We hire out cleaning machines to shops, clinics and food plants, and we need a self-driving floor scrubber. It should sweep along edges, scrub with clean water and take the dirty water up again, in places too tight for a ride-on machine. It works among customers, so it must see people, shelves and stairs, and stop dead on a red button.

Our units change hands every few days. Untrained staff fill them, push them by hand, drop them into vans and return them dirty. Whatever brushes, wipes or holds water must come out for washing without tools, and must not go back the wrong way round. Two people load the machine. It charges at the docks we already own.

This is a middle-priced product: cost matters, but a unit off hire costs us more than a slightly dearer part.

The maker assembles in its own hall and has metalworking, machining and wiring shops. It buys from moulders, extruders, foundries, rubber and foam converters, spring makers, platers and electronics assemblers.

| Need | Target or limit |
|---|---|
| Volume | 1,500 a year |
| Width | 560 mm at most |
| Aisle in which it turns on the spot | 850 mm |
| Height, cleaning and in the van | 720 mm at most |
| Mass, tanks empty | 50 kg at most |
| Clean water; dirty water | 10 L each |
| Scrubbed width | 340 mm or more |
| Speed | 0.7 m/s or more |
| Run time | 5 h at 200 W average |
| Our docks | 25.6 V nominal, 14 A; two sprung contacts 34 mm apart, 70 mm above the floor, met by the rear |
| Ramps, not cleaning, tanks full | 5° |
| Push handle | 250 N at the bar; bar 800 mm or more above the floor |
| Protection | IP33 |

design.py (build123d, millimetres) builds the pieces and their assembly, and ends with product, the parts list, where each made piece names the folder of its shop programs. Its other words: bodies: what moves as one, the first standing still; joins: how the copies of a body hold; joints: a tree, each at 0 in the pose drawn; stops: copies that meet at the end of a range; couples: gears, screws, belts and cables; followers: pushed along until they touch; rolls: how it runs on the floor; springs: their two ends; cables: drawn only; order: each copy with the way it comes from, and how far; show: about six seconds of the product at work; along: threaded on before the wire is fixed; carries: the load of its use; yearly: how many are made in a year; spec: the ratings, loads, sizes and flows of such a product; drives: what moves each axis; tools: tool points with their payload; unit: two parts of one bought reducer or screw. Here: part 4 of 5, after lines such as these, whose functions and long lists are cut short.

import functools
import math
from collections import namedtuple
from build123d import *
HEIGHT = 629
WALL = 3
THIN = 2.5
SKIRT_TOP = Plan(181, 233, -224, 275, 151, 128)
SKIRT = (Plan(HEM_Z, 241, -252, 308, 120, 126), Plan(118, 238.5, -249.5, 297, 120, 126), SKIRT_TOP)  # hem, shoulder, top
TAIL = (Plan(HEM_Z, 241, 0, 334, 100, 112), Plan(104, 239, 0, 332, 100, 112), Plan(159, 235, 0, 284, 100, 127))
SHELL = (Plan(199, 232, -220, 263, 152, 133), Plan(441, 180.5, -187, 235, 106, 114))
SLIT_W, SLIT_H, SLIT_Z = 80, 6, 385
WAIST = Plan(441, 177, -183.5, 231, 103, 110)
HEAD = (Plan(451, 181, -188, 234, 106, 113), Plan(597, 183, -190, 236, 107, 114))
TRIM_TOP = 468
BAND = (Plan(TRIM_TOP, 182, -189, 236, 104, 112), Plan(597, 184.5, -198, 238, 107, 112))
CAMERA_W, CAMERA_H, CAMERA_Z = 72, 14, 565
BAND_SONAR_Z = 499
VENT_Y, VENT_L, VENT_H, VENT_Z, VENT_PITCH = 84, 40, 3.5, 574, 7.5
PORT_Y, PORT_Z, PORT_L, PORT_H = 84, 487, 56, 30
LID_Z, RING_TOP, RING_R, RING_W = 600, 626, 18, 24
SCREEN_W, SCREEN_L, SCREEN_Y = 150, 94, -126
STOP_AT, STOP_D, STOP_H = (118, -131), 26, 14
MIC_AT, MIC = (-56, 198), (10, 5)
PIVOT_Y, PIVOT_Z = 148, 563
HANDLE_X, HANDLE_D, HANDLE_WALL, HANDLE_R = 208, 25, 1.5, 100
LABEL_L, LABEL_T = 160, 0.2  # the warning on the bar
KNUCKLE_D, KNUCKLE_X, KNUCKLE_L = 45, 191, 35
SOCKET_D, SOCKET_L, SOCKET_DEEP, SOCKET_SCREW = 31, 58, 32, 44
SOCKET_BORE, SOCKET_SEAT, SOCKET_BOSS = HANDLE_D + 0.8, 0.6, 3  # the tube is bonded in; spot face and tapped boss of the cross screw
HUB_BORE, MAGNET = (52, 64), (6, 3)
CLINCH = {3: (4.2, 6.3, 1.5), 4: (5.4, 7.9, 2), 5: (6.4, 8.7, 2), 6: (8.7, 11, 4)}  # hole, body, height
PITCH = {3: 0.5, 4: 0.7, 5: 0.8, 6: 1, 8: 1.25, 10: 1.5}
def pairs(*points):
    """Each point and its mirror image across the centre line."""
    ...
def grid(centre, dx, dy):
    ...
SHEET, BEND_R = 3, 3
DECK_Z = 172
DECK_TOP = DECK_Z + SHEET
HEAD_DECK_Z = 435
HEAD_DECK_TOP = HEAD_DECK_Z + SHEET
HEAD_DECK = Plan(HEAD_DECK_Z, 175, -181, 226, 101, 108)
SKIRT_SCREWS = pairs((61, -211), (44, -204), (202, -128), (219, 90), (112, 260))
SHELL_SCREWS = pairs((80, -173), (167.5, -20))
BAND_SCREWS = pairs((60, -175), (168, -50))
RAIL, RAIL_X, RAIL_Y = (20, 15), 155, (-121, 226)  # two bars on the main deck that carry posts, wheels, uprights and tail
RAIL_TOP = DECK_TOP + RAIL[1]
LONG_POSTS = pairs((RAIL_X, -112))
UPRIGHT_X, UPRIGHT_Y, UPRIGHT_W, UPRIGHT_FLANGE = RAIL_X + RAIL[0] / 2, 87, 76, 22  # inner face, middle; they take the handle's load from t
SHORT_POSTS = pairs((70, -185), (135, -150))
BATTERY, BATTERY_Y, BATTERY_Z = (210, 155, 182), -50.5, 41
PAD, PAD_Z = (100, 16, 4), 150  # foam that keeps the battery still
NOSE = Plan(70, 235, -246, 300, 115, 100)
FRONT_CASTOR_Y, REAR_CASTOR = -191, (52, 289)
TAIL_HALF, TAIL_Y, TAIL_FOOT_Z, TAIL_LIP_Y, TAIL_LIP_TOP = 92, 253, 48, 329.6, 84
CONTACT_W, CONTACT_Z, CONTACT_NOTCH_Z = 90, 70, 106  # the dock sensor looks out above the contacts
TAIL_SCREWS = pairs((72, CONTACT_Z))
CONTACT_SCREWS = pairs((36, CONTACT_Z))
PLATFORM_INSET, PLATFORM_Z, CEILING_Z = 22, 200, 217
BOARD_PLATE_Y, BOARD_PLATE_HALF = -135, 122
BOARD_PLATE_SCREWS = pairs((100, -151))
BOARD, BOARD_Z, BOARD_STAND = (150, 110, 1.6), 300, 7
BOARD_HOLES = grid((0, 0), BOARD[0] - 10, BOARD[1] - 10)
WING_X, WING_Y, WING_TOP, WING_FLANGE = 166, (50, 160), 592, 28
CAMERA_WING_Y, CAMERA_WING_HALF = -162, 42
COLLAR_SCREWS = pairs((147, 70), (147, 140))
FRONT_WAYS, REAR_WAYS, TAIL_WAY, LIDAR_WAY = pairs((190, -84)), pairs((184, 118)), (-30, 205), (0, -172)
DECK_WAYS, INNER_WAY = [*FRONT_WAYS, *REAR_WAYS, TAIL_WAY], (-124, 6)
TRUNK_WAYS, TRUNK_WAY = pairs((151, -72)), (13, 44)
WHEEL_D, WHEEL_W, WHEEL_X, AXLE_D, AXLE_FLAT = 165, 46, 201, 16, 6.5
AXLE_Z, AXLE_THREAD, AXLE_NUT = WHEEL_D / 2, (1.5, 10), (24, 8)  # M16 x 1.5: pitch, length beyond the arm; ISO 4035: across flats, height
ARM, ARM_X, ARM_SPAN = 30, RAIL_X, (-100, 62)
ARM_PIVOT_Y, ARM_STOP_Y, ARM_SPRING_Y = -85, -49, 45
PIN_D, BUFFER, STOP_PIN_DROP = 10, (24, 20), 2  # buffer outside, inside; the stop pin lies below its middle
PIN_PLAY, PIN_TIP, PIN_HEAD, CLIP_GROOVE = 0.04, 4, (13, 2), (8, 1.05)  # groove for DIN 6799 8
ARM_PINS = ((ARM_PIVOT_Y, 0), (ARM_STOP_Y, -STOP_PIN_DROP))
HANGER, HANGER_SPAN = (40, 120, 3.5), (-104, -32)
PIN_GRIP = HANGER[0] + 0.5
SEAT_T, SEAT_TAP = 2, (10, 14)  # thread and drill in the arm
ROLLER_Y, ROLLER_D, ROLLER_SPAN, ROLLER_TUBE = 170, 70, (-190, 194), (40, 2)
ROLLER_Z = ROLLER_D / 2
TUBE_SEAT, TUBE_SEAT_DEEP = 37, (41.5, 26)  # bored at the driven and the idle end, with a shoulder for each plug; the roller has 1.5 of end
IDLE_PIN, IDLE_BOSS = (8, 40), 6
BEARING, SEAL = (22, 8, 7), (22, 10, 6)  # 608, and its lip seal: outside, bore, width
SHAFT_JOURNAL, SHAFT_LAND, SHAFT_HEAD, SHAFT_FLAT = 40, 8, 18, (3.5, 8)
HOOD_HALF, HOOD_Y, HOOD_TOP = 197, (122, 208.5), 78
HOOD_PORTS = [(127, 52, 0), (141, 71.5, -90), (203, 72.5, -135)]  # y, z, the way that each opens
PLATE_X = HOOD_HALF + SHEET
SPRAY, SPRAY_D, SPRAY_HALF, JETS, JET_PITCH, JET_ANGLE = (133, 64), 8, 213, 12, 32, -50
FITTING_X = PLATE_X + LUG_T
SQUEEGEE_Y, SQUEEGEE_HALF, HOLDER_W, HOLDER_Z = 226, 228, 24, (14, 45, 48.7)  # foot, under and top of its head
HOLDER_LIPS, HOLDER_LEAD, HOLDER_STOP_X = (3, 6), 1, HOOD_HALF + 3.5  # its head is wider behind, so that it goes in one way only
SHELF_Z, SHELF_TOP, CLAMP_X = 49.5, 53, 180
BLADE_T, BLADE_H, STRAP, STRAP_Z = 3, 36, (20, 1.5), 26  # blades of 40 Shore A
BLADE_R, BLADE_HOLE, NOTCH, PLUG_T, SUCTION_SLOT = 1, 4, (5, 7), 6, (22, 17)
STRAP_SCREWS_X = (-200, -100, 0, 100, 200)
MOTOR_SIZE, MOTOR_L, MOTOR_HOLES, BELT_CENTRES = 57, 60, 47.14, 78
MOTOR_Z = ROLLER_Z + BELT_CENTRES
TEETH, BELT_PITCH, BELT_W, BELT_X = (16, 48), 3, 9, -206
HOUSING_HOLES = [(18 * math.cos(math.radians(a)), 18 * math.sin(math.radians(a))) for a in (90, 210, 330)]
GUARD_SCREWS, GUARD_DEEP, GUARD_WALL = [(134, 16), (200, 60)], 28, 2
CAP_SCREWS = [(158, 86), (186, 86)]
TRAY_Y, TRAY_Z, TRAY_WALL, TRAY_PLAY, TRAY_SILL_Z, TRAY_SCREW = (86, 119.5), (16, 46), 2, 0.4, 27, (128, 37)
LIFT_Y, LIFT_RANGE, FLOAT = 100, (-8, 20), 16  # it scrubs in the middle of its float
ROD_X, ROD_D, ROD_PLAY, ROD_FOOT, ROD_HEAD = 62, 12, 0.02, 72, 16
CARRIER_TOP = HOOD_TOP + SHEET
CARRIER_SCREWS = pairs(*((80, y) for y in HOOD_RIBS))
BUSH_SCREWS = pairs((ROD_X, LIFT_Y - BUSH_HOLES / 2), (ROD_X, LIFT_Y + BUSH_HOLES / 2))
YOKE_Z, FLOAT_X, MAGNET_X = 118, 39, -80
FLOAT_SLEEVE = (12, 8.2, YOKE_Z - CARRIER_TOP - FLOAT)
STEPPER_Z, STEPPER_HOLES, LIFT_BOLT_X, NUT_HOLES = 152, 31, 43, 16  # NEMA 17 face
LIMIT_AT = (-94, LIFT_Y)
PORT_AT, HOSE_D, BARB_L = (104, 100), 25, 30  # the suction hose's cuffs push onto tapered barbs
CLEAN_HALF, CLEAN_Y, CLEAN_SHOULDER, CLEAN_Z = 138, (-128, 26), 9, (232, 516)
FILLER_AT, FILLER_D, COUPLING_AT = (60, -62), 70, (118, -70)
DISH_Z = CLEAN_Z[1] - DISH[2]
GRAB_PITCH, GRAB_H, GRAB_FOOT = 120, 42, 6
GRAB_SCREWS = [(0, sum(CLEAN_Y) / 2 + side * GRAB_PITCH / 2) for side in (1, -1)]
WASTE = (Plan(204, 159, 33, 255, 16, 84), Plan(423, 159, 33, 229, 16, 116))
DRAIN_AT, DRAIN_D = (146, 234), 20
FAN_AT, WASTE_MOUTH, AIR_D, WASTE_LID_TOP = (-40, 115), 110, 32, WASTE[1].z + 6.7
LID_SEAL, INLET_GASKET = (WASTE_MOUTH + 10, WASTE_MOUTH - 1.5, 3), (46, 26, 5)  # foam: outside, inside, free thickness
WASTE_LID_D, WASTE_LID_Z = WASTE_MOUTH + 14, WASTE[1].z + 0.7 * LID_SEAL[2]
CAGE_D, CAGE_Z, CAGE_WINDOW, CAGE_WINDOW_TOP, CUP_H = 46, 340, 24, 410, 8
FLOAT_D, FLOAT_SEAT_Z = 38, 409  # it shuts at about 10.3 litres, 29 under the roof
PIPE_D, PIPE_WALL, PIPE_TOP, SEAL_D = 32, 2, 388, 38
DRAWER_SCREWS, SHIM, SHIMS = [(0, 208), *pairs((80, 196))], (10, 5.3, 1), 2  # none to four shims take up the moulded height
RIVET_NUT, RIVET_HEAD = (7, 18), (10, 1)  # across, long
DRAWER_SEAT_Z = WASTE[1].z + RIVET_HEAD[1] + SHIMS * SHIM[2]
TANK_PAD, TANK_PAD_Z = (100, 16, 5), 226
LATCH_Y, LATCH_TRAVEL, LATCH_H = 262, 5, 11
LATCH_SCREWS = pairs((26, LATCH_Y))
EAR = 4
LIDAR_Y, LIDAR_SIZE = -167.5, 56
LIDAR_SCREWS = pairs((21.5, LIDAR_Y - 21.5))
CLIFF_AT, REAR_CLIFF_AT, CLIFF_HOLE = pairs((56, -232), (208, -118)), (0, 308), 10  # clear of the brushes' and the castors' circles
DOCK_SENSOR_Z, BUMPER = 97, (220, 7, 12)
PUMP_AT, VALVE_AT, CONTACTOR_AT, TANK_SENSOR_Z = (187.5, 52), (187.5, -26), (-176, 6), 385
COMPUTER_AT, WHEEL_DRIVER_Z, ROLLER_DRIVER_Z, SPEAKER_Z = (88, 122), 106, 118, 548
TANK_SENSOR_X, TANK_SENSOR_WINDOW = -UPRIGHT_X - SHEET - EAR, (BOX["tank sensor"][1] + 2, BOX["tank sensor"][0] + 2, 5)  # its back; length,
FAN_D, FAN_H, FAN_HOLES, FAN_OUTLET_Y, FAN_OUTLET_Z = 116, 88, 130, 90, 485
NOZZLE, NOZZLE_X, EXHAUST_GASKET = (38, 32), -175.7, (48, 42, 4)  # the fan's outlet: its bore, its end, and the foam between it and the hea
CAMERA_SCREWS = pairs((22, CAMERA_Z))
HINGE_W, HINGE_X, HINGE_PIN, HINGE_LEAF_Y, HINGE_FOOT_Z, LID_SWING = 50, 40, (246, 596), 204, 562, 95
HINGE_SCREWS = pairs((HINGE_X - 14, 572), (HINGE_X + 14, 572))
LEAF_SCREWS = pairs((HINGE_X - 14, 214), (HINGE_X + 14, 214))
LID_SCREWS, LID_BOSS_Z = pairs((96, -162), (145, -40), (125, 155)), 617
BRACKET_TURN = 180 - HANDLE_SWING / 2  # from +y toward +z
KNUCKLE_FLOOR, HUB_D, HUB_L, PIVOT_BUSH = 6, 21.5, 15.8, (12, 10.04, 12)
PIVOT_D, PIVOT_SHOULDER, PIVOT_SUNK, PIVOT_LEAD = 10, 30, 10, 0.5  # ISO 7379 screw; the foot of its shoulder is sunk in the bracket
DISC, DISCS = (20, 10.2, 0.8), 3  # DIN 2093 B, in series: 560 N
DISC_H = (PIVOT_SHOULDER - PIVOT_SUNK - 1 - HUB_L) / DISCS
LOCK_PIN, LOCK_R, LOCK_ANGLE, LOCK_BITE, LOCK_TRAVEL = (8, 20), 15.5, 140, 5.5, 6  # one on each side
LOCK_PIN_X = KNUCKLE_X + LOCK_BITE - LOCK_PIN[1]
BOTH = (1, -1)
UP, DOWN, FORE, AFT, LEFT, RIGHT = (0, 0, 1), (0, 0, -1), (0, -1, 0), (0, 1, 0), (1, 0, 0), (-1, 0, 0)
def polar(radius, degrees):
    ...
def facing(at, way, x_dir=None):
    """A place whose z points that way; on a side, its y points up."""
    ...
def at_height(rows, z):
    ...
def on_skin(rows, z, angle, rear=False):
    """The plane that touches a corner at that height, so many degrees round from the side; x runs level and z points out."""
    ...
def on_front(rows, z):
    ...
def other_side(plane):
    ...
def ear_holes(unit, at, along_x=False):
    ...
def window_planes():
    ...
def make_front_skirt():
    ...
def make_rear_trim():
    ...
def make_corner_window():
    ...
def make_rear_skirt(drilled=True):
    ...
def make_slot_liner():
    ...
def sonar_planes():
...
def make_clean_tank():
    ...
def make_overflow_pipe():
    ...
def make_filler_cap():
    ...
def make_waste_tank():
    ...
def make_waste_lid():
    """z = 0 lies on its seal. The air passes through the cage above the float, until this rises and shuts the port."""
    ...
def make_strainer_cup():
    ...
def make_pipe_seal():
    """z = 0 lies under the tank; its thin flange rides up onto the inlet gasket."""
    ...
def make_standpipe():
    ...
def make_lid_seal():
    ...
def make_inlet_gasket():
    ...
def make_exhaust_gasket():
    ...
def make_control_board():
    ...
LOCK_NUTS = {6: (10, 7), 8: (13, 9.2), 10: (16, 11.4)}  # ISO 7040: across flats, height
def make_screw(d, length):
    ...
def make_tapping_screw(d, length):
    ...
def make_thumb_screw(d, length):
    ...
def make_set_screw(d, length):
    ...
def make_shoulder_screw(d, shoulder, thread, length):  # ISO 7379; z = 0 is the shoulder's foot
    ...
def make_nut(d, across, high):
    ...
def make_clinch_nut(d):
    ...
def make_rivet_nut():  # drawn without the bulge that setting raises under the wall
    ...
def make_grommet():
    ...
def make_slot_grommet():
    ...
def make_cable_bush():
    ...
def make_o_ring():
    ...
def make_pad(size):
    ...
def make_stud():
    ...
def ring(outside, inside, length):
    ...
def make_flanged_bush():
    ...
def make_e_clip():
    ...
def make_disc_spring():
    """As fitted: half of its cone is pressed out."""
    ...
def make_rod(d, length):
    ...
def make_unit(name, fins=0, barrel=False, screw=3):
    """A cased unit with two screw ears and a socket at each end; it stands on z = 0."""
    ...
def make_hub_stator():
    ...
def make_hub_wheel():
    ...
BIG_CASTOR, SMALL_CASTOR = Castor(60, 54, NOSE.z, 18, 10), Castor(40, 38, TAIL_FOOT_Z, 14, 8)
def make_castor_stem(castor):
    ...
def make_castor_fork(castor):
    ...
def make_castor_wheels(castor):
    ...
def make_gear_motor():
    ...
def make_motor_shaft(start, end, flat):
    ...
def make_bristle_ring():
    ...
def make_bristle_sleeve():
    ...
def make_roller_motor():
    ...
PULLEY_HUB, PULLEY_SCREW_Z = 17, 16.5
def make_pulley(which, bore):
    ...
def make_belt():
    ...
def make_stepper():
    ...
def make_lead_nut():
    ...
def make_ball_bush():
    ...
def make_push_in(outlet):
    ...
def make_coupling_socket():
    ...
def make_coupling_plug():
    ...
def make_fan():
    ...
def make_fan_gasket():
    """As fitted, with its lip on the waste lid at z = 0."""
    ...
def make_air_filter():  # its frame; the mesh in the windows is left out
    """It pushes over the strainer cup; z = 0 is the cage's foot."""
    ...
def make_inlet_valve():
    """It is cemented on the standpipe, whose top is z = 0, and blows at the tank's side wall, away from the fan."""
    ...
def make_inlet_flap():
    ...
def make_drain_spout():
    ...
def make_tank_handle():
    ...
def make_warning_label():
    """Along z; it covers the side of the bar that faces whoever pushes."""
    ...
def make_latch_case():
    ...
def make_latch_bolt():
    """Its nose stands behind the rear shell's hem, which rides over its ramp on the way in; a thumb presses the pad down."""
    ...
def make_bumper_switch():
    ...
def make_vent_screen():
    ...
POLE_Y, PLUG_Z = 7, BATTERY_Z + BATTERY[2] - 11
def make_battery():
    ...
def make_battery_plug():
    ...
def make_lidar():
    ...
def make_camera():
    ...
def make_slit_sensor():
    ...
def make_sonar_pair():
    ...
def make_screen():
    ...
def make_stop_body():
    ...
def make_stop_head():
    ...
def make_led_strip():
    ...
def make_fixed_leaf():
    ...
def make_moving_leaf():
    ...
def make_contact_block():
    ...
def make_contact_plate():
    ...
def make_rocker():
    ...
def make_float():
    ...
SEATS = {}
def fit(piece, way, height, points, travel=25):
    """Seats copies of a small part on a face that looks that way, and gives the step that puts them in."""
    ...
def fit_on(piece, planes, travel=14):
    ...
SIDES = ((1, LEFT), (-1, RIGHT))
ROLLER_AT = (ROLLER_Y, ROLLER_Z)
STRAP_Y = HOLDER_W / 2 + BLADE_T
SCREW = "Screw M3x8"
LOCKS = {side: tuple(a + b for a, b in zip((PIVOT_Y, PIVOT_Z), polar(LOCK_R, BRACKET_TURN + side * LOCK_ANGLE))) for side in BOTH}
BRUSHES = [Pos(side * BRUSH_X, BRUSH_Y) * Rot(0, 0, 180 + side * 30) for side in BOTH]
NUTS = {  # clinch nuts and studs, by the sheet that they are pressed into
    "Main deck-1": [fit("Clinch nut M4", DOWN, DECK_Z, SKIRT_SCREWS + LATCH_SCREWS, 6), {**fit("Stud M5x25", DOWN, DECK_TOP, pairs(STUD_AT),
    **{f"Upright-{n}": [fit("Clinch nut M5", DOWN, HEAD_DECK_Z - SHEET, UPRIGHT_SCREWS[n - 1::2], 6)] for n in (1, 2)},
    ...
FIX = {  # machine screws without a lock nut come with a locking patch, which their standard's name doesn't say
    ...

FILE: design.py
    "dock sensor": fit(SCREW, AFT, TAIL_Y + SHEET + EAR, ear_holes("dock sensor", (0, DOCK_SENSOR_Z), True)),
    "latch": fit("Screw M4x16", UP, SKIRT_TOP.z + EAR, LATCH_SCREWS),
    "tank handle": fit("Screw M5x20", UP, CLEAN_Z[1] + RIVET_HEAD[1] + GRAB_FOOT, GRAB_SCREWS),
    "squeegee stop": fit("Screw M4x8", UP, HOLDER_Z[2], [(HOLDER_STOP_X, SQUEEGEE_Y)]),
    "guard": fit("Screw M3x6", RIGHT, -PLATE_X - THIN, GUARD_SCREWS),
    "lid": fit("Tapping screw 3.5x9.5", DOWN, LID_BOSS_Z - THIN, LID_SCREWS),
    "front strap": fit(SCREW, FORE, SQUEEGEE_Y - STRAP_Y - STRAP[1], [(x, STRAP_Z) for x in STRAP_SCREWS_X]),
    "rear strap": fit(SCREW, AFT, SQUEEGEE_Y + STRAP_Y + STRAP[1], [(x, STRAP_Z) for x in STRAP_SCREWS_X]),
    "band": fit("Tapping screw 3.5x13", UP, TRIM_TOP + WALL, BAND_SCREWS),
    "low elbow": fit("Screw M4x8", UP, SHELF_TOP + EAR, LOW_ELBOW_SCREWS),
    "high elbow": fit(SCREW, DOWN, DECK_Z - EAR, HIGH_ELBOW_SCREWS),
    "drive plate": fit("Tapping screw 4.2x13", RIGHT, -PLATE_X, [p[:2] for p in HOOD_PORTS]),
    "idle plate": fit("Tapping screw 4.2x13", LEFT, PLATE_X, [p[:2] for p in HOOD_PORTS[1:]]),
    "spray lug": fit("Tapping screw 4.2x13", LEFT, FITTING_X, [HOOD_PORTS[0][:2]]),
    "leaves": fit("Tapping screw 4.2x13", DOWN, HINGE_PIN[1], LEAF_SCREWS),
    "carrier": fit("Screw M4x8", UP, CARRIER_TOP, CARRIER_SCREWS),
    "float nuts": fit("Lock nut M6", DOWN, HOOD_TOP, pairs((FLOAT_X, LIFT_Y)), 12),
    "front castor": fit("Lock nut M10", UP, NOSE.z + SHEET, [(0, FRONT_CASTOR_Y)]),
    "rear castors": fit("Lock nut M8", UP, TAIL_FOOT_Z + SHEET, pairs(REAR_CASTOR)),
    "drawer": fit("Screw M5x20", UP, DRAWER_SEAT_Z + WALL, DRAWER_SCREWS),
    "lidar": fit(SCREW, DOWN, DECK_Z, LIDAR_SCREWS),
    "housing": fit(SCREW, RIGHT, -PLATE_X, [(ROLLER_Y + y, ROLLER_Z + z) for y, z in HOUSING_HOLES]),
    "camera": fit(SCREW, AFT, CAMERA_WING_Y + SHEET, CAMERA_SCREWS),
    "stepper": fit("Screw M3x6", DOWN, STEPPER_Z - SHEET, grid((0, LIFT_Y), STEPPER_HOLES, STEPPER_HOLES)),
    "lead nut": fit("Screw M3x6", DOWN, YOKE_Z, [(0, LIFT_Y + side * NUT_HOLES / 2) for side in BOTH]),
    "board": fit("Screw M3x6", FORE, BOARD_PLATE_Y - BOARD_STAND - BOARD[2], [(x, BOARD_Z + z) for x, z in BOARD_HOLES]),
    "skirt": fit("Screw M4x12", UP, SKIRT_TOP.z, SKIRT_SCREWS),
    "shell": fit("Screw M4x12", UP, WAIST.z + THIN, SHELL_SCREWS),
    "bushes": fit("Screw M4x12", UP, CARRIER_TOP + 6, BUSH_SCREWS),
    "contacts": fit("Screw M4x12", AFT, TAIL_LIP_Y + 6, CONTACT_SCREWS),
    "roller motor": fit("Screw M4x10", RIGHT, -PLATE_X, grid((ROLLER_Y, MOTOR_Z), MOTOR_HOLES, MOTOR_HOLES)),
    "board plate": fit("Screw M4x10", UP, HEAD_DECK_TOP, BOARD_PLATE_SCREWS),
    "collar": fit("Screw M4x10", UP, WING_TOP + THIN, COLLAR_SCREWS),
    "hinges": fit("Screw M5x12", AFT, HEAD_DECK.rear + 6, HINGE_SCREWS),
    "left bracket": fit("Screw M6x12", RIGHT, WING_X - SHEET, wing_bolts(), 50),
    "right bracket": fit("Screw M6x12", LEFT, SHEET - WING_X, wing_bolts(), 50),
    "left socket": fit("Screw M4x35", LEFT, HANDLE_X + SOCKET_D / 2 - SOCKET_SEAT, [(PIVOT_Y - SOCKET_SCREW, PIVOT_Z)], 40),
    "right socket": fit("Screw M4x35", RIGHT, SOCKET_SEAT - HANDLE_X - SOCKET_D / 2, [(PIVOT_Y - SOCKET_SCREW, PIVOT_Z)], 40),
    "end cap": fit("Thumb screw M4", LEFT, PLATE_X + WALL, CAP_SCREWS),
    "tray": fit("Thumb screw M4", RIGHT, -PLATE_X - TRAY_WALL, [TRAY_SCREW]),
    "squeegee": fit("Thumb screw M4", UP, HOLDER_Z[2] + 8, [(CLAMP_X, SQUEEGEE_Y)]),
    "rear skirt": fit("Thumb screw M5", AFT, round(at_height(TAIL, CONTACT_Z - 10).rear, 1), TAIL_SCREWS),
    "pulleys": fit("Set screw M4x5", UP, ROLLER_Z + SHAFT_FLAT[0] + 5, [(BELT_X + 2 - PULLEY_SCREW_Z, ROLLER_Y)], 8),
    "motor pulley": fit("Set screw M4x5", UP, MOTOR_Z + 2.5 + 5, [(BELT_X + 2 - PULLEY_SCREW_Z, ROLLER_Y)], 8),
    **{f"{name} button": fit("Set screw M4x8", AFT, PIVOT_Y + KNUCKLE_D / 2, [(side * HANDLE_X, PIVOT_Z)], 12) for name, side in zip(("left", "right"), BOTH)},
}
WAIST_STEPS = fit_on("Tapping screw 2.9x9.5", waist_screw_planes())
GRIP_STEPS = fit_on("Tapping screw 2.2x6.5", [*grip_screw_planes(), *map(other_side, grip_screw_planes())])
SONARS = [plane.location for plane in sonar_planes()]
BAND_SONAR = on_front(BAND, BAND_SONAR_Z).location
CASTORS = [Pos(0, FRONT_CASTOR_Y, NOSE.z) * Rot(0, 0, 180), *(Pos(*at, TAIL_FOOT_Z) for at in pairs(REAR_CASTOR))]
CASTOR_SIZES = [BIG_CASTOR, SMALL_CASTOR, SMALL_CASTOR]
CASTOR_AXLES = [place * facing((0, castor.trail, castor.d / 2 - castor.high), LEFT) for place, castor in zip(CASTORS, CASTOR_SIZES)]
BEARINGS = [facing((-HOOD_HALF - 1, *ROLLER_AT), LEFT), facing((-HOOD_HALF + 6, *ROLLER_AT), LEFT), facing((ROLLER_SPAN[1], *ROLLER_AT), RIGHT)]
SHAFT_X = -HOOD_HALF + 13
VENTS = [Plane(plane.origin + (0, VENT_Y - plane.origin.Y, 0), plane.x_dir, -plane.z_dir) for left in [on_skin(HEAD, VENT_Z, 0).offset(-WALL)] for plane in (left, other_side(left))]
PAD_SEAT = on_skin(SHELL, TANK_PAD_Z, 90, rear=True).offset(-WALL)
BUMPER_Y = SKIRT[1].front + WALL - 0.2 + BUMPER[1] / 2  # just behind the skirt's wall, which gives under a touch


def on_pivot(x):
    return [facing((side * x, PIVOT_Y, PIVOT_Z), way, (0, 0, -side)) for side, way in SIDES]


if __name__ == "__main__":
    def seated(piece, shape):
        return [place * shape for place in SEATS[piece]]

    def at(places, shape):
        return [place * shape for place in places]

    arms = [Pos(side * ARM_X, 0, AXLE_Z) for side in BOTH]
    axles = [facing((side * (ARM_X + ARM / 2), 0, AXLE_Z), way) for side, way in SIDES]
    motors = [brush_motor_place(side) for side in BOTH]
    pin_seats = [(side, way, y, AXLE_Z + z) for side, way in SIDES for y, z in ARM_PINS]
    hinges = [Pos(x, *HINGE_PIN) for x, in pairs((HINGE_X,))]
    contacts = facing((0, TAIL_LIP_Y, CONTACT_Z), AFT)
    assembly = Compound(children=[
        make_main_deck(),  # Main deck-1
        *at([Pos(*p, DECK_Z) for p in DECK_WAYS], make_grommet()),  # Grommet
        *at([Pos(*p, HEAD_DECK_Z) for p in TRUNK_WAYS], make_slot_grommet()),  # Slot grommet
        *at([facing((*LIDAR_WAY, DECK_Z), DOWN), facing((0, TAIL_LIP_Y - SHEET, CONTACT_Z), FORE)], make_cable_bush()),  # Cable bush
        make_battery_tub(),  # Battery tub-1
        make_nose_plate(),  # Nose plate-1
        make_tail_bracket(),  # Tail bracket-1
        make_board_plate(),  # Board plate-1
        make_head_deck(),  # Head deck-1
        *at([Pos(side * RAIL_X, 0) for side in BOTH], make_rail()),  # Rail
        *at([Pos(0, UPRIGHT_Y) * Rot(0, 0, turn) for turn in (0, 180)], make_upright()),  # Upright
        *at([Pos(*p, RAIL_TOP) for p in LONG_POSTS], make_long_post()),  # Long post
        *at([Pos(*p, NOSE.z + SHEET) for p in SHORT_POSTS], make_short_post()),  # Short post
        make_front_skirt(),  # Front skirt-1
        make_rear_trim(),  # Rear trim-1
        make_rear_skirt(),  # Rear skirt-1
        *at([plane.location for plane in window_planes()], make_corner_window()),  # Corner window
        make_slot_liner(),  # Slot liner-1
        make_front_shell(),  # Front shell-1
        make_rear_shell(),  # Rear shell-1
        make_left_grip_plate(),  # Left grip plate-1
        make_right_grip_plate(),  # Right grip plate-1
        *at(SONARS, make_sonar_holder()),  # Sonar holder
        BAND_SONAR * make_sonar_holder(),  # Band sonar holder-1
        *at(SONARS, make_sonar_pair()),  # Sonar pair
        BAND_SONAR * make_sonar_pair(),  # Band sonar pair-1
        on_front(SHELL, SLIT_Z).location * make_slit_sensor(),  # Line lidar-1
        make_waist_ring(),  # Waist ring-1
        make_head_shell(),  # Head shell-1
        make_black_band(),  # Black band-1
        *at([plane.location for plane in VENTS], make_vent_screen()),  # Vent screen
        on_skin(HEAD, PORT_Z, 0).location * Pos(PORT_Y - on_skin(HEAD, PORT_Z, 0).origin.Y, 0) * make_port_cap(),  # Port cap-1
        make_collar(),  # Collar-1
        make_lid_tray(),  # Lid tray-1
        make_light_ring(),  # Light ring-1
        make_lid_skin(),  # Lid skin-1
        make_led_strip(),  # LED strip-1
        Pos(0, SCREEN_Y, RING_TOP) * make_screen(),  # Screen-1
        Pos(*MIC_AT, RING_TOP - MIC[1]) * make_rod(*MIC),  # Microphone-1
        Pos(*STOP_AT, HEIGHT) * make_stop_body(),  # Stop button body-1
        Pos(*STOP_AT, HEIGHT) * make_stop_head(),  # Stop button head-1
        Pos(*STOP_AT, RING_TOP - 4) * ring(20, 16, 4),  # Stop button nut-1
        *at(hinges, make_fixed_leaf()),  # Fixed hinge leaf
        *at(hinges, make_moving_leaf()),  # Moving hinge leaf
        Pos(0, PIVOT_Y, PIVOT_Z) * make_handle_tube(),  # Handle tube-1
        Pos(0, PIVOT_Y, PIVOT_Z) * facing((-LABEL_L / 2, *handle_corners()[2][1:]), LEFT) * make_warning_label(),  # Warning label-1
        *at(on_pivot(KNUCKLE_X), make_knuckle()),  # Knuckle
        *at(on_pivot(KNUCKLE_X + KNUCKLE_L), make_lock_button()),  # Lock button
        *at([facing((side * LOCK_PIN_X, *LOCKS[side]), way) for side, way in SIDES], make_rod(*LOCK_PIN)),  # Lock pin
        *at([facing((side * WING_X, *LOCKS[side]), way) for side, way in SIDES], make_lock_spring()),  # Lock spring
        *at([facing((side * WING_X, PIVOT_Y, PIVOT_Z), way, (0, *polar(1, BRACKET_TURN))) for side, way in SIDES], make_handle_bracket()),  # Handle bracket
        *at(on_pivot(KNUCKLE_X - 1), ring(21, 10.2, 1)),  # Friction washer
        *at(on_pivot(KNUCKLE_X + 1), ring(*PIVOT_BUSH)),  # Pivot bush
        *at([place * Pos(0, 0, (k + k % 2) * DISC_H) * Rot(180 * k, 0, 0) for place in on_pivot(KNUCKLE_X + HUB_L) for k in range(DISCS)], make_disc_spring()),  # Disc spring
        *at(on_pivot(KNUCKLE_X - 1 - PIVOT_SUNK), make_shoulder_screw(PIVOT_D, PIVOT_SHOULDER, 8, 13)),  # Pivot screw
        *at(arms, make_wheel_hanger()),  # Wheel hanger
        *at(arms, make_wheel_arm()),  # Wheel arm
        *at([facing((side * ARM_X + face * ARM / 2, ARM_PIVOT_Y, AXLE_Z), way) for side in BOTH for face, way in SIDES], make_flanged_bush()),  # Arm bush
        *at([facing((side * (ARM_X - 12), ARM_STOP_Y, AXLE_Z), way) for side, way in SIDES], ring(BUFFER[0] + 0.5, BUFFER[1], 24)),  # Arm buffer
        *at([facing((side * (ARM_X + HANGER[0] / 2), y, z), way) for side, way, y, z in pin_seats], make_arm_pin()),  # Arm pin
        *at([facing((side * (ARM_X + HANGER[0] / 2 - PIN_GRIP - CLIP_GROOVE[1]), y, z), way, UP) for side, way, y, z in pin_seats], make_e_clip()),  # E-clip
        *at([facing((side * ARM_X, ARM_SPRING_Y, z), way) for z, way in ((AXLE_Z + ARM / 2, UP), (DECK_Z, DOWN)) for side in BOTH], make_spring_seat()),  # Spring seat
        *at([Pos(side * ARM_X, ARM_SPRING_Y, AXLE_Z + ARM / 2 + SEAT_T) for side in BOTH], make_wheel_spring()),  # Wheel spring
        *at(axles, make_hub_stator()),  # Hub motor stator
        *at(axles, make_hub_wheel()),  # Hub motor wheel
        *at([place * Pos(0, 0, -ARM - AXLE_NUT[1]) for place in axles], make_nut(AXLE_D, *AXLE_NUT)),  # Axle nut
        CASTORS[0] * make_castor_stem(BIG_CASTOR),  # Front castor stem-1
        CASTORS[0] * make_castor_fork(BIG_CASTOR),  # Front castor fork-1
        CASTOR_AXLES[0] * make_castor_wheels(BIG_CASTOR),  # Front castor wheels-1
        *at(CASTORS[1:], make_castor_stem(SMALL_CASTOR)),  # Rear castor stem
        *at(CASTORS[1:], make_castor_fork(SMALL_CASTOR)),  # Rear castor fork
        *at(CASTOR_AXLES[1:], make_castor_wheels(SMALL_CASTOR)),  # Rear castor wheels
        *at(motors, make_gear_motor()),  # Brush motor
        *at(motors, make_motor_shaft(-5.9, 21, 12)),  # Brush motor shaft
        *at(BRUSHES, make_brush_hub()),  # Brush hub
        *at(BRUSHES, make_bristle_ring()),  # Bristle ring
        make_hood(),  # Hood-1
        make_ramp_lip(),  # Ramp lip-1
        make_drive_plate(),  # Drive plate-1
        make_idle_plate(),  # Idle plate-1
        make_carrier(),  # Carrier-1
        facing((-HOOD_HALF, *ROLLER_AT), LEFT) * make_bearing_housing(),  # Bearing housing-1
        *at(BEARINGS, ring(12.5, *BEARING[1:])),  # Bearing inner ring
        *at(BEARINGS, ring(BEARING[0], 12.6, BEARING[2])),  # Bearing outer ring
        facing((SHAFT_X, *ROLLER_AT), LEFT) * ring(SEAL[0] + 0.2, *SEAL[1:]),  # Lip seal-1
        facing((SHAFT_X, *ROLLER_AT), LEFT) * make_drive_shaft(),  # Drive shaft-1
        facing((BELT_X + 2, *ROLLER_AT), LEFT) * ring(11, 8.2, 6),  # Spacer-1
        facing((BELT_X + 2, *ROLLER_AT), RIGHT) * make_pulley(1, 8),  # Roller pulley-1
        facing((BELT_X + 2, ROLLER_Y, MOTOR_Z), RIGHT) * make_pulley(0, 6),  # Motor pulley-1
        facing((BELT_X, *ROLLER_AT), RIGHT) * make_belt(),  # Belt-1
        facing((-HOOD_HALF, ROLLER_Y, MOTOR_Z), RIGHT) * make_roller_motor(),  # Roller motor-1
        facing((-HOOD_HALF, ROLLER_Y, MOTOR_Z), RIGHT) * make_motor_shaft(-19.9, 27, 15),  # Roller motor shaft-1
        facing((-PLATE_X, *ROLLER_AT), RIGHT) * make_belt_guard(),  # Belt guard-1
        facing((0, *ROLLER_AT), LEFT) * make_roller_tube(),  # Roller tube-1
        facing((0, *ROLLER_AT), LEFT) * make_bristle_sleeve(),  # Bristle sleeve-1
        *at([facing((x, *ROLLER_AT), RIGHT) for x in (ROLLER_SPAN[0] + TUBE_SEAT_DEEP[0], ROLLER_SPAN[1])], make_roller_plug()),  # Roller plug
        facing((PLATE_X, *ROLLER_AT), LEFT) * make_end_cap(),  # End cap-1
        facing((ROLLER_SPAN[1] - 7, *ROLLER_AT), LEFT) * make_rod(*IDLE_PIN),  # Idle pin-1
        make_dust_tray(),  # Dust tray-1
        facing((0, *SPRAY), LEFT, (0, *polar(1, JET_ANGLE))) * make_spray_bar(),  # Spray bar-1
        make_spray_lug(),  # Spray lug-1
        facing((FITTING_X, *SPRAY), LEFT) * make_push_in(True),  # Feed elbow-1
        facing((-FITTING_X, *SPRAY), RIGHT) * make_push_in(False),  # Spray bar cap-1
        Pos(0, SQUEEGEE_Y) * make_squeegee_holder(),  # Squeegee holder-1
        facing((0, SQUEEGEE_Y - HOLDER_W / 2, 0), FORE) * make_front_blade(),  # Front blade-1
        facing((0, SQUEEGEE_Y + HOLDER_W / 2, 0), AFT) * make_rear_blade(),  # Rear blade-1
        *at([facing((0, SQUEEGEE_Y + way[1] * STRAP_Y, STRAP_Z), way) for way in (FORE, AFT)], make_blade_strap()),  # Blade strap
        *at([facing((side * (SQUEEGEE_HALF - PLUG_T), SQUEEGEE_Y, 0), way) for side, way in SIDES], make_squeegee_plug()),  # Squeegee plug
        Pos(0, SQUEEGEE_Y, SHELF_TOP) * make_squeegee_elbow(),  # Squeegee elbow-1
        Pos(0, SQUEEGEE_Y, (HOLDER_Z[2] + SHELF_TOP) / 2) * make_o_ring(),  # O-ring-1
        facing((*PORT_AT, DECK_Z), DOWN) * make_tank_elbow(),  # Tank elbow-1
        make_lift_bracket(),  # Lift bracket-1
        make_yoke(),  # Yoke-1
        Pos(0, LIFT_Y, STEPPER_Z) * make_stepper(),  # Lift motor-1
        Pos(0, LIFT_Y, STEPPER_Z - 50) * make_rod(8, 69.9),  # Lift screw-1
        Pos(0, LIFT_Y, YOKE_Z + SHEET) * make_lead_nut(),  # Lift nut-1

        *at([Pos(MAGNET_X, LIFT_Y, YOKE_Z), *(place * Pos(0, 0, HUB_BORE[0] - MAGNET[1]) for place in BRUSHES)], make_rod(*MAGNET)),  # Magnet
        *at([Pos(x, y, ROD_FOOT) for x, y in pairs((ROD_X, LIFT_Y))], make_guide_rod()),  # Guide rod
        *at([Pos(x, y, CARRIER_TOP) for x, y in pairs((ROD_X, LIFT_Y))], make_ball_bush()),  # Ball bush
        *at([Pos(x, y, CARRIER_TOP) for x, y in pairs((FLOAT_X, LIFT_Y))], make_shoulder_screw(8, YOKE_Z + SHEET - CARRIER_TOP, 6, 11)),  # Float pin
        *at([Pos(x, y, CARRIER_TOP) for x, y in pairs((FLOAT_X, LIFT_Y))], make_float_spring()),  # Float spring
        *at([Pos(x, y, CARRIER_TOP) for x, y in pairs((FLOAT_X, LIFT_Y))], ring(*FLOAT_SLEEVE)),  # Float sleeve
        facing((*LIMIT_AT, DECK_Z), DOWN) * make_unit("limit switch"),  # Limit switch-1
        make_clean_tank(),  # Clean tank-1
        Pos(*FILLER_AT, DISH_Z) * make_filler_cap(),  # Filler cap-1
        OVERFLOW_AXIS.location * make_overflow_pipe(),  # Overflow pipe-1
        Pos(0, sum(CLEAN_Y) / 2, CLEAN_Z[1] + RIVET_HEAD[1]) * make_tank_handle(),  # Tank handle-1
        Pos(*COUPLING_AT, CLEAN_Z[0]) * make_coupling_plug(),  # Tank valve-1
        Pos(*COUPLING_AT, PLATFORM_Z) * make_coupling_socket(),  # Valve seat-1
        Pos(*COUPLING_AT, PLATFORM_Z - WALL - 4) * make_nut(12, 17, 4),  # Valve seat nut-1
        Pos(*PUMP_AT, PLATFORM_Z) * make_unit("pump", barrel=True, screw=3.5),  # Pump-1
        Pos(*VALVE_AT, PLATFORM_Z) * make_unit("valve", barrel=True, screw=3.5),  # Solenoid valve-1
        make_waste_tank(),  # Waste tank-1
        *at([*(Pos(*p, WASTE[1].z) for p in DRAWER_SCREWS), *(Pos(*p, CLEAN_Z[1]) for p in GRAB_SCREWS)], make_rivet_nut()),  # Rivet nut
        *at([Pos(*p, DRAWER_SEAT_Z - (SHIMS - k) * SHIM[2]) for k in range(SHIMS) for p in DRAWER_SCREWS], ring(*SHIM)),  # Shim
        Plane((0, *tuple(PAD_SEAT.origin)[1:]), PAD_SEAT.x_dir, -PAD_SEAT.z_dir).location * make_pad(TANK_PAD),  # Tank pad-1
        facing((WASTE[0].half, *DRAIN_AT), LEFT) * make_drain_spout(),  # Drain spout-1
        Pos(0, LATCH_Y, SKIRT_TOP.z) * make_latch_case(),  # Latch case-1
        Pos(0, LATCH_Y, SKIRT_TOP.z) * make_latch_bolt(),  # Latch bolt-1
        Pos(*FAN_AT, WASTE_LID_Z) * make_waste_lid(),  # Waste lid-1
        Pos(*FAN_AT, WASTE_LID_Z - LID_SEAL[2]) * make_lid_seal(),  # Lid seal-1
        Pos(*FAN_AT, CAGE_Z) * make_strainer_cup(),  # Strainer cup-1
        Pos(*FAN_AT, CAGE_Z) * make_air_filter(),  # Air filter-1
        Pos(*FAN_AT, CAGE_Z + FLOAT_D / 2) * make_float(),  # Float ball-1
        Pos(*PORT_AT, WASTE[0].z) * make_pipe_seal(),  # Pipe seal-1
        Pos(*PORT_AT, WASTE[0].z) * make_standpipe(),  # Standpipe-1
        Pos(*PORT_AT, PIPE_TOP) * make_inlet_valve(),  # Inlet valve-1
        Pos(*PORT_AT, PIPE_TOP) * make_inlet_flap(),  # Inlet flap-1
        Pos(*PORT_AT, PLATFORM_Z) * make_inlet_gasket(),  # Inlet gasket-1
        Pos(*FAN_AT, WASTE_LID_TOP) * make_fan_gasket(),  # Fan gasket-1
        facing((NOZZLE_X, FAN_OUTLET_Y, FAN_OUTLET_Z), RIGHT) * make_exhaust_gasket(),  # Exhaust gasket-1
        Pos(*FAN_AT, HEAD_DECK_TOP) * make_fan(),  # Suction fan-1
        Pos(0, BATTERY_Y, BATTERY_Z) * make_battery(),  # Battery-1
        *at([facing((0, y, PAD_Z), way) for y, way in zip(TUB_Y, (AFT, FORE))], make_pad(PAD)),  # Battery pad
        facing((-BATTERY[0] / 2, BATTERY_Y, PLUG_Z), RIGHT) * make_battery_plug(),  # Battery plug-1
        contacts * make_contact_block(),  # Contact block-1
        *at([contacts * Pos(side * 17, 0) for side in BOTH], make_contact_plate()),  # Charging contact
        Pos(*CONTACTOR_AT, PLATFORM_Z) * make_unit("contactor", screw=3.5),  # Contactor-1
        facing((TANK_SENSOR_X, UPRIGHT_Y, TANK_SENSOR_Z), LEFT, UP) * make_unit("tank sensor"),  # Tank sensor-1
        facing((0, TAIL_Y + SHEET, DOCK_SENSOR_Z), AFT, UP) * make_unit("dock sensor"),  # Dock sensor-1
        Pos(0, BUMPER_Y, NOSE.z + SHEET) * make_bumper_switch(),  # Bumper switch-1
        facing((0, TUB_Y[1] + SHEET, WHEEL_DRIVER_Z), AFT, UP) * make_unit("wheel driver", 9),  # Wheel driver-1
        facing((0, TUB_Y[0] - SHEET, ROLLER_DRIVER_Z), FORE, UP) * make_unit("roller driver", 5),  # Roller driver-1
        facing((0, BOARD_PLATE_Y - BOARD_STAND, BOARD_Z), FORE) * make_control_board(),  # Control board-1
        Pos(*COMPUTER_AT, HEAD_DECK_TOP) * make_unit("computer", 9),  # Computer-1
        facing((WING_X - SHEET, VENT_Y, SPEAKER_Z), RIGHT, UP) * make_unit("speaker"),  # Speaker-1
        facing((WING_X, PORT_Y, PORT_Z), LEFT) * make_rocker(),  # Main switch-1
        Pos(0, LIDAR_Y, DECK_TOP) * make_lidar(),  # Lidar-1
        facing((0, CAMERA_WING_Y, CAMERA_Z), FORE) * make_camera(),  # Depth camera-1
        *at([corner_sensor_place(side) for side in BOTH], make_unit("corner sensor")),  # Corner sensor
        *at([place * Rot(0, 0, 90) for place in (*(Pos(*p, NOSE.z + SHEET) for p in CLIFF_AT), Pos(*REAR_CLIFF_AT, TAIL_FOOT_Z + SHEET))], make_unit("cliff sensor")),  # Cliff sensor
        *seated("Clinch nut M4", make_clinch_nut(4)),  # Clinch nut M4
        *seated("Clinch nut M5", make_clinch_nut(5)),  # Clinch nut M5
        *seated("Clinch nut M6", make_clinch_nut(6)),  # Clinch nut M6
        *seated("Stud M5x25", make_stud()),  # Stud M5x25
        *seated("Standoff", ring(CLINCH[3][0], 3, SHEET + BOARD_STAND)),  # Standoff
        *seated("Lock nut M6", make_nut(6, *LOCK_NUTS[6])),  # Lock nut M6
        *seated("Lock nut M8", make_nut(8, *LOCK_NUTS[8])),  # Lock nut M8
        *seated("Lock nut M10", make_nut(10, *LOCK_NUTS[10])),  # Lock nut M10
        *seated("Screw M3x6", make_screw(3, 6)),  # Screw M3x6
        *seated("Screw M3x8", make_screw(3, 8)),  # Screw M3x8
        *seated("Screw M4x8", make_screw(4, 8)),  # Screw M4x8
        *seated("Screw M4x10", make_screw(4, 10)),  # Screw M4x10
        *seated("Screw M4x12", make_screw(4, 12)),  # Screw M4x12
        *seated("Screw M4x16", make_screw(4, 16)),  # Screw M4x16
        *seated("Screw M4x35", make_screw(4, 35)),  # Screw M4x35
        *seated("Screw M5x10", make_screw(5, 10)),  # Screw M5x10
        *seated("Screw M5x12", make_screw(5, 12)),  # Screw M5x12
        *seated("Screw M5x16", make_screw(5, 16)),  # Screw M5x16
        *seated("Screw M5x20", make_screw(5, 20)),  # Screw M5x20
        *seated("Screw M5x25", make_screw(5, 25)),  # Screw M5x25
        *seated("Screw M5x30", make_screw(5, 30)),  # Screw M5x30
        *seated("Screw M6x12", make_screw(6, 12)),  # Screw M6x12
        *seated("Screw M6x16", make_screw(6, 16)),  # Screw M6x16
        *seated("Screw M6x30", make_screw(6, 30)),  # Screw M6x30
        *seated("Set screw M4x5", make_set_screw(4, 5)),  # Set screw M4x5
        *seated("Set screw M4x8", make_set_screw(4, 8)),  # Set screw M4x8
        *seated("Set screw M6x8", make_set_screw(6, 8)),  # Set screw M6x8
        *seated("Thumb screw M4", make_thumb_screw(4, 8)),  # Thumb screw M4
        *seated("Thumb screw M5", make_thumb_screw(5, 10)),  # Thumb screw M5
        *seated("Tapping screw 2.2x6.5", make_tapping_screw(2.2, 6.5)),  # Tapping screw 2.2x6.5
        *seated("Tapping screw 2.9x9.5", make_tapping_screw(2.9, 9.5)),  # Tapping screw 2.9x9.5
        *seated("Tapping screw 3.5x9.5", make_tapping_screw(3.5, 9.5)),  # Tapping screw 3.5x9.5
        *seated("Tapping screw 3.5x13", make_tapping_screw(3.5, 13)),  # Tapping screw 3.5x13
        *seated("Tapping screw 4.2x13", make_tapping_screw(4.2, 13)),  # Tapping screw 4.2x13
    ])


# ---- The product's description
def made(name, material, finish, **more):
    return {name: {"folder": name.lower().replace(" ", "_"), "material": material, "finish": finish, **more}}


def bought(name, what, material, finish, grams, **more):
    return {name: {"bought": what, "material": material, "finish": finish, "grams": grams, **more}}


def tapped(d, points, z0, z1, male=False, pitch=None):
    return [{"male": male, "d": d, "pitch": pitch or PITCH[d], "from": [*p, z0], "to": [*p, z1]} for p in points]


def each(piece, count):
    return [f"{piece}-{n + 1}" for n in range(count)]


def fixings(*names):
    return [copy for name in names for copy in FIX[name]["put"]]


def nuts_of(sheet):
    return [copy for step in NUTS[sheet] for copy in step["put"]]


def put(copies, way=None, travel=30, **more):
    return {"put": [copies] if isinstance(copies, str) else copies, **({"from": tuple(way), "travel": travel} if way else {}), **more}


def group(name, steps, way=None, travel=30, **more):
    return [{"group": name, "steps": steps}, put(f"@{name}", way, travel, **more)]


def with_nuts(sheet):
    return [put(sheet), *NUTS[sheet]]


def hinge(name, on, at, axis, **more):
    return {"name": name, "type": "hinge", "on": on, "moves": name, "at": tuple(at), "axis": axis, **more}


WHITE, BLACK, GREY, RED, ORANGE = "#e4e4e6 plastic", "#141416 plastic", "#77797c plastic", "#c0281e plastic", "#d8431c plastic"
SHEET_METAL, FOAM = ("aluminium 5052-H32", "black paint"), ("foam", "black foam")  # closed-cell EPDM
HUB = "6.5 inch brushless hub servo motor, 24 V 250 W, 4 N m, 1024-line encoder, spring-applied brake 8 N m (24 V 0.4 A to release), IP65"
GEAR_MOTOR = "sealed spur gear motor 37 x 57 with offset D shaft, 24 V 0.5 A, 100 rpm, 0.35 N m"
ROLLER_MOTOR = "sealed brushless motor 57 x 60, 24 V 100 W, 3000 rpm, 0.32 N m, Hall sensors, IP65"
STEPPER = "sealed lead screw stepper motor 17 x 34, Tr8 x 2, 50 long, 24 V 1.2 A, IP65"
STOP_BUTTON = "emergency stop button 16 mm, 26 mm head, twist release, 2 NC"
TORQUE_HINGE = "cranked torque hinge 50 wide, 1.5 N m"
LATCH = "push-down slam latch, 5 travel, with its spring inside, 200 N"
FLAP_VALVE = "non-return flap valve with side outlet, for 32 pipe"
CASTOR_NAMES = [("front castor", "Front castor", 1), ("left rear castor", "Rear castor", 1), ("right rear castor", "Rear castor", 2)]
HANDS = (("left", 1, 1, LEFT), ("right", 2, -1, RIGHT))  # name, copy, side, outward
SOCKET = "quick coupling socket with mesh filter and empty-tank electrodes, M12 x 1 panel nut"
DOCK = "dock charging contact, 2 poles, with blocking diode and 20 A fuse"
ORIGIN = [(0, 0)]

pieces = {
    **made("Front skirt", "ABS", WHITE), **made("Rear trim", "ABS", WHITE), **made("Rear skirt", "ABS", WHITE), **made("Corner window", "PC", BLACK), **made("Slot liner", "ABS", BLACK),
    **made("Front shell", "ABS", WHITE), **made("Rear shell", "ABS", WHITE), **made("Left grip plate", "ABS", WHITE), **made("Right grip plate", "ABS", WHITE),
    **made("Sonar holder", "ABS", WHITE), **made("Band sonar holder", "ABS", BLACK, folder="sonar_holder"),
    **made("Waist ring", "ABS", BLACK), **made("Head shell", "ABS", WHITE), **made("Black band", "PC", BLACK), **made("Port cap", "TPE", WHITE), **made("Collar", "ABS", GREY),
    **made("Lid tray", "ABS", GREY), **made("Light ring", "PC", "#35f0ff plastic"), **made("Lid skin", "ABS", WHITE),
    **made("Handle tube", "aluminium 6063-T6", "aluminium"), **made("Knuckle", "aluminium A380", "#dcdcde paint"), **made("Handle bracket", "aluminium 6061-T6", "aluminium"),
    **made("Lock button", "ABS", ORANGE), **made("Lock spring", "stainless steel 304", "stainless steel"),
    **made("Main deck", *SHEET_METAL), **made("Battery tub", *SHEET_METAL), **made("Nose plate", *SHEET_METAL), **made("Board plate", *SHEET_METAL), **made("Head deck", *SHEET_METAL),
    **made("Lift bracket", *SHEET_METAL), **made("Yoke", *SHEET_METAL), **made("Carrier", *SHEET_METAL), **made("Drive plate", *SHEET_METAL), **made("Idle plate", *SHEET_METAL),
    **made("Tail bracket", "mild steel S235", "black paint"), **made("Rail", "aluminium 6061-T6", "aluminium"), **made("Upright", *SHEET_METAL),
    **made("Long post", "aluminium 6061-T6", "aluminium"), **made("Short post", "aluminium 6061-T6", "aluminium"),
    **made("Wheel hanger", "aluminium 6063-T6", "black paint"), **made("Wheel arm", "aluminium 6061-T6", "aluminium"), **made("Arm pin", "stainless steel 303", "stainless steel"),
    **made("Spring seat", "acetal (POM)", BLACK), **made("Wheel spring", "stainless steel 304", "stainless steel"), **made("Float spring", "stainless steel 304", "stainless steel"), **made("Brush hub", "PA6-GF30", BLACK),
    **made("Hood", "aluminium 6063-T6", "black paint"), **made("Bearing housing", "aluminium 6061-T6", "aluminium"), **made("Drive shaft", "stainless steel 303", "stainless steel"), **made("Guide rod", "bearing steel 100Cr6", "chrome"),
    **made("Roller tube", "PVC", GREY), **made("Roller plug", "ABS", GREY), **made("End cap", "PA6-GF30", BLACK), **made("Belt guard", "ABS", BLACK), **made("Dust tray", "PP", BLACK),
    **made("Ramp lip", "rubber NBR", "black rubber"), **made("Spray lug", "stainless steel 304", "stainless steel"), **made("Overflow pipe", "HDPE", "#c9dbe6 plastic"),
    **made("Spray bar", "stainless steel 304", "stainless steel"), **made("Squeegee holder", "aluminium 6063-T6", "black paint"), **made("Blade strap", "stainless steel 304", "blackened steel"),
    **made("Front blade", "rubber NBR", "black rubber"), **made("Rear blade", "rubber NBR", "black rubber"), **made("Squeegee plug", "rubber NBR", "black rubber"),
    **made("Clean tank", "HDPE", "#c9dbe6 plastic"), **made("Filler cap", "TPE", "#2a6fc0 plastic"), **made("Waste tank", "HDPE", GREY), **made("Waste lid", "PP", BLACK), **made("Strainer cup", "PP", BLACK),
    **made("Pipe seal", "rubber EPDM", "black rubber"), **made("Standpipe", "PVC", GREY), **made("Control board", "FR4", "green"),
    **made("Inlet gasket", *FOAM), **made("Exhaust gasket", *FOAM), **made("Lid seal", *FOAM), **made("Squeegee elbow", "PP", BLACK), **made("Tank elbow", "PP", BLACK),
    **bought("Hub motor stator", HUB, "steel", "steel", 1750, threads=tapped(AXLE_D, ORIGIN, -ARM, -ARM - AXLE_THREAD[1], True, AXLE_THREAD[0])), **bought("Hub motor wheel", HUB, "polyurethane on aluminium", BLACK, 1600),
    "Axle nut": {"bought": "ISO4035 M16x1.5", "material": "stainless steel", "finish": "stainless steel"}, "Shim": {"bought": "ISO7089 M5", "material": "stainless steel", "finish": "stainless steel"},
    **bought("Brush motor", GEAR_MOTOR, "steel", "zinc steel", 158, threads=tapped(3, GEARBOX_HOLES, 0, -4)), **bought("Brush motor shaft", GEAR_MOTOR, "steel", "steel", 7),
    **bought("Roller motor", ROLLER_MOTOR, "steel", "black paint", 700, threads=tapped(4, grid((0, 0), MOTOR_HOLES, MOTOR_HOLES), 0, -8)), **bought("Roller motor shaft", ROLLER_MOTOR, "steel", "steel", 10),
    **bought("Lift motor", STEPPER, "steel", "black paint", 214, threads=tapped(3, grid((0, 0), STEPPER_HOLES, STEPPER_HOLES), 0, 4.5)), **bought("Lift screw", STEPPER, "stainless steel 304", "steel", 25),
    **bought("Lift nut", STEPPER, "brass", "brass", 14, threads=tapped(3, [(0, side * NUT_HOLES / 2) for side in BOTH], 0, 3.5)),
    **{name: entry for place, castor, grams in (("Front", BIG_CASTOR, (25, 40, 56)), ("Rear", SMALL_CASTOR, (14, 16, 22))) for unit in [f"twin-wheel castor {castor.d}, M{castor.stem} x 15, polyurethane tread"] for name, entry in {
        **bought(f"{place} castor stem", unit, "steel", "zinc steel", grams[0], threads=tapped(castor.stem, ORIGIN, 0, 15, True)),
        **bought(f"{place} castor fork", unit, "PA6", BLACK, grams[1]), **bought(f"{place} castor wheels", unit, "PA6", BLACK, grams[2])}.items()},
    **bought("Bristle ring", "side brush bristle ring 175, 36 nylon tufts", "PA6", "#4a4a4c plastic", 25), **bought("Bristle sleeve", "scrub roller bristle sleeve 70 x 40 x 382", "PA6", "#2c3440 plastic", 260),
    **bought("Roller pulley", "timing pulley HTD 3M, 48 teeth, 9 mm belt, bore 8", "aluminium", "aluminium", 58, threads=[{"male": False, "d": 4, "pitch": 0.7, "from": [0, 4, PULLEY_SCREW_Z], "to": [0, PULLEY_HUB / 2, PULLEY_SCREW_Z]}]),
    **bought("Motor pulley", "timing pulley HTD 3M, 16 teeth, 9 mm belt, bore 6", "aluminium", "aluminium", 9, threads=[{"male": False, "d": 4, "pitch": 0.7, "from": [0, 3, PULLEY_SCREW_Z], "to": [0, PULLEY_HUB / 2, PULLEY_SCREW_Z]}]),
    **bought("Belt", "timing belt HTD 255-3M-9", "rubber", "black rubber", 6), **bought("Lip seal", "shaft seal 10 x 22 x 6, NBR", "rubber NBR", "black rubber", 3), **bought("Spacer", "spacer sleeve 8.2 x 11 x 6", "stainless steel 304", "stainless steel", 2),
    "Bearing inner ring": {"bought": "BEARING 608", "material": "stainless steel"}, "Bearing outer ring": {"bought": "BEARING 608", "material": "stainless steel"},
    **bought("Idle pin", "grooved pin 8 x 40, ISO 8745", "stainless steel 303", "stainless steel", 16), **bought("Lock pin", "hardened dowel pin 8 x 20, ISO 8734", "stainless steel 420", "stainless steel", 8),
    "O-ring": {"bought": "ORING 20x5", "material": "silicone"}, "Magnet": {"bought": "MAGNET 6x3"}, "E-clip": {"bought": "DIN6799 8", "material": "stainless steel"},
    **bought("Ball bush", "long flanged linear ball bush LMH12MLUU, two ball cages, sealed, stainless", "stainless steel 420", "stainless steel", 100),
    **bought("Float sleeve", "spacer sleeve 8.2 x 12 x 21, acetal", "acetal (POM)", BLACK, 2),
    **bought("Arm bush", "flanged plain bush 10 x 12 x 12, bronze and PTFE", "bronze", "brass", 4), **bought("Pivot bush", "plain bush 10 x 12 x 12, acetal", "acetal (POM)", BLACK, 1),
    **bought("Arm buffer", "rubber sleeve 24.5 x 20 x 24", "rubber NR", "black rubber", 4), **bought("Friction washer", "friction washer 21 x 10.2 x 1, phenolic laminate", "phenolic laminate", BLACK, 1),
    **bought("Disc spring", "disc spring 20 x 10.2 x 0.8 (DIN 2093, series B), drawn pressed to 560 N", "spring steel", "blackened steel", 1.5),
    **bought("Pivot screw", "shoulder screw 10 x 30, M8, ISO 7379", "stainless steel 304", "stainless steel", 33, threads=tapped(8, ORIGIN, 0, -13, True)),
    **bought("Float pin", "shoulder screw 8 x 40, M6, ISO 7379", "stainless steel 304", "stainless steel", 23, threads=tapped(6, ORIGIN, 0, -11, True)),
    **bought("Fixed hinge leaf", TORQUE_HINGE, "zinc", "black paint", 95), **bought("Moving hinge leaf", TORQUE_HINGE, "zinc", "black paint", 55),
    **bought("Feed elbow", "push-in elbow 8 to 6", "acetal (POM)", GREY, 5), **bought("Spray bar cap", "push-in end cap 8", "acetal (POM)", GREY, 3),
    **bought("Tank valve", "self-closing quick coupling plug with spin-weld flange", "HDPE", WHITE, 5), **bought("Valve seat", SOCKET, "acetal (POM)", WHITE, 12, threads=tapped(12, ORIGIN, -WALL - 5, -0.5, True, 1)),
    **bought("Valve seat nut", SOCKET, "acetal (POM)", WHITE, 1, threads=tapped(12, ORIGIN, 0, 4, False, 1)),
    **bought("Rivet nut", "closed-end blind rivet nut M5, flat head, sheet 3-5.5", "stainless steel 304", "stainless steel", 3, threads=tapped(5, ORIGIN, -6, 1 - RIVET_NUT[1])),
    **bought("Grommet", "rubber grommet for a 26 mm hole, 3 mm panel", "rubber", "black rubber", 1.2), **bought("Slot grommet", "oval rubber grommet for a 13 x 44 slot, 3 mm panel", "rubber", "black rubber", 1.3),
    **bought("Cable bush", "flanged rubber cable bush for a 14 mm hole", "rubber", "black rubber", 0.6), **bought("Battery pad", "self-adhesive foam strip 16 x 4, 100 long", *FOAM, 1),
    **bought("Pump", "diaphragm pump 24 V 12 W, 1.8 L/min at 1 bar", "PP", GREY, 190), **bought("Solenoid valve", "solenoid valve 24 V 2 W, 4 mm, normally shut", "acetal (POM)", BLACK, 50),
    **bought("Float ball", "hollow float ball 38", "PP", WHITE, 5, rattles=True),  # loose in its cage, where the water lifts it onto its seat
    **bought("Fan gasket", "bellows seal 56 x 36, 26 free, with flared lip", "rubber EPDM", "black rubber", 16), **bought("Air filter", "washable air filter sleeve 50 x 88, 0.1 mm mesh on a frame", "PP", WHITE, 10),
    **bought("Inlet valve", FLAP_VALVE, "PVC", GREY, 20), **bought("Inlet flap", FLAP_VALVE, "PVC", BLACK, 1.3), **bought("Drain spout", "drain spout 20 with screw cap and spin-weld flange", "HDPE", BLACK, 7),
    **bought("Latch case", LATCH, "zinc", "black paint", 34), **bought("Latch bolt", LATCH, "zinc", "black paint", 16), **bought("Tank pad", "self-adhesive rubber strip 16 x 5, 100 long", "rubber EPDM", "black rubber", 9),
    **bought("Warning label", "self-adhesive printed warning label 160 x 31, PVC film 0.2", "PVC", "#f2c21e plastic", 1.4),
    **bought("Tank handle", "bridge handle, holes 120 apart, M5", "PA6-GF30", BLACK, 40), **bought("Vent screen", "self-adhesive vent screen 48 x 26, 1.5 mm slits", "PC", BLACK, 0.3),
    **bought("Suction fan", "brushless bypass suction fan 24 V 120 W, 12 kPa, with driver, muffler and outlet grille", "PA6-GF30", GREY, 900),
    **bought("Battery", "LiFePO4 battery 25.6 V 40 Ah (1024 Wh) with protection board, thermistor, 50 A fuse, remote switch input and CAN, IP65", "ABS", "#24364f plastic", 8500), **bought("Battery plug", "sealed, keyed battery plug, 50 A with 5 signal pins", "PC", RED, 30),
    **bought("Contact block", DOCK, "PA6", BLACK, 20), **bought("Charging contact", DOCK, "copper", "brass", 6),
    **bought("Contactor", "DC contactor 24 V 60 A with fused distribution studs", "PA6-GF30", BLACK, 180), **bought("Tank sensor", "capacitive sensor for tank presence and level", "ABS", BLACK, 8),
    **bought("Wheel driver", "potted dual hub servo driver 24 V, 2 x 15 A, 30 A peak, 2 brake outputs, CAN, IP67 with sealed plugs", "aluminium", "black paint", 430), **bought("Roller driver", "potted brushless motor driver 24 V 10 A, CAN, IP67 with sealed plugs", "aluminium", "black paint", 150),
    **bought("Computer", "sealed navigation computer 12 V 15 W with inertial unit, Wi-Fi and 4G", "aluminium", "aluminium", 520), **bought("Speaker", "boxed speaker 40 mm, 4 ohm 3 W", "ABS", BLACK, 30),
    "Main switch": {"bought": "SWITCH rocker"}, **bought("Limit switch", "twin Hall limit switch 5 V", "ABS", BLACK, 10),
    **bought("Lidar", "2D lidar 56 x 56 x 40, 5 V 1.5 W", "PC", BLACK, 110, threads=tapped(3, [(x, y - LIDAR_Y) for x, y in LIDAR_SCREWS], 0, 6)),
    **bought("Depth camera", "structured-light depth camera, USB, 2.5 W", "aluminium", "black paint", 75, threads=tapped(3, [(x, 0) for x, z in CAMERA_SCREWS], 0, 6)),
    **bought("Line lidar", "line lidar module 5 V, looking 35 degrees down", "ABS", BLACK, 20), **bought("Sonar pair", "sealed ultrasonic pair 40 kHz, 5 V", "ABS", WHITE, 12), **bought("Band sonar pair", "sealed ultrasonic pair 40 kHz, 5 V, black", "ABS", BLACK, 12),
    **bought("Corner sensor", "time-of-flight range sensor 5 V", "ABS", BLACK, 5), **bought("Cliff sensor", "sealed infrared cliff sensor 5 V", "ABS", BLACK, 4),
    **bought("Dock sensor", "infrared dock receiver with time-of-flight range sensor, 5 V", "ABS", BLACK, 9), **bought("Bumper switch", "self-adhesive safety edge switch 220 long, 10 N, 5 V", "PVC", BLACK, 20),
    **bought("Microphone", "sealed digital microphone 10 x 5 with membrane, 3.3 V", "aluminium", "aluminium", 1),
    **bought("Screen", "7 inch touch screen module, 5 V 3 W", "glass", "#1c1c1e plastic", 190), **bought("LED strip", "flexible RGB LED strip 24 V 6 W", "PVC", WHITE, 30),
    **bought("Stop button body", STOP_BUTTON, "PA6", BLACK, 10, threads=tapped(16, ORIGIN, -10, -0.5, True, 1)), **bought("Stop button head", STOP_BUTTON, "PA6", "#e0243a plastic", 5),
    **bought("Stop button nut", STOP_BUTTON, "PA6", GREY, 1.5, threads=tapped(16, ORIGIN, 0, 4, False, 1)),
    **bought("Thumb screw M4", "knurled thumb screw M4 x 8, low, head 16 x 3.5", "stainless steel 303", "stainless steel", 6, threads=tapped(4, ORIGIN, 0, -8, True)),
    **bought("Thumb screw M5", "knurled thumb screw M5 x 10, low, head 20 x 4", "stainless steel 303", "stainless steel", 11, threads=tapped(5, ORIGIN, 0, -10, True)),
    **{name: {"bought": f"{standard} {name.split()[-1]}", "material": "stainless steel", "finish": "stainless steel"}
       for name in SEATS for kind, standard in (("Screw", "ISO7380"), ("Tapping", "TAPPING"), ("Set", "ISO4026"), ("Clinch", "CLINCH"), ("Lock", "ISO7040"), ("Stud", "STUD")) if name.startswith(kind)},
    "Standoff": {"bought": f"STANDOFF M3x{SHEET + BOARD_STAND}"},
}
pieces["Tapping screw 2.2x6.5"]["finish"] = "blackened steel"
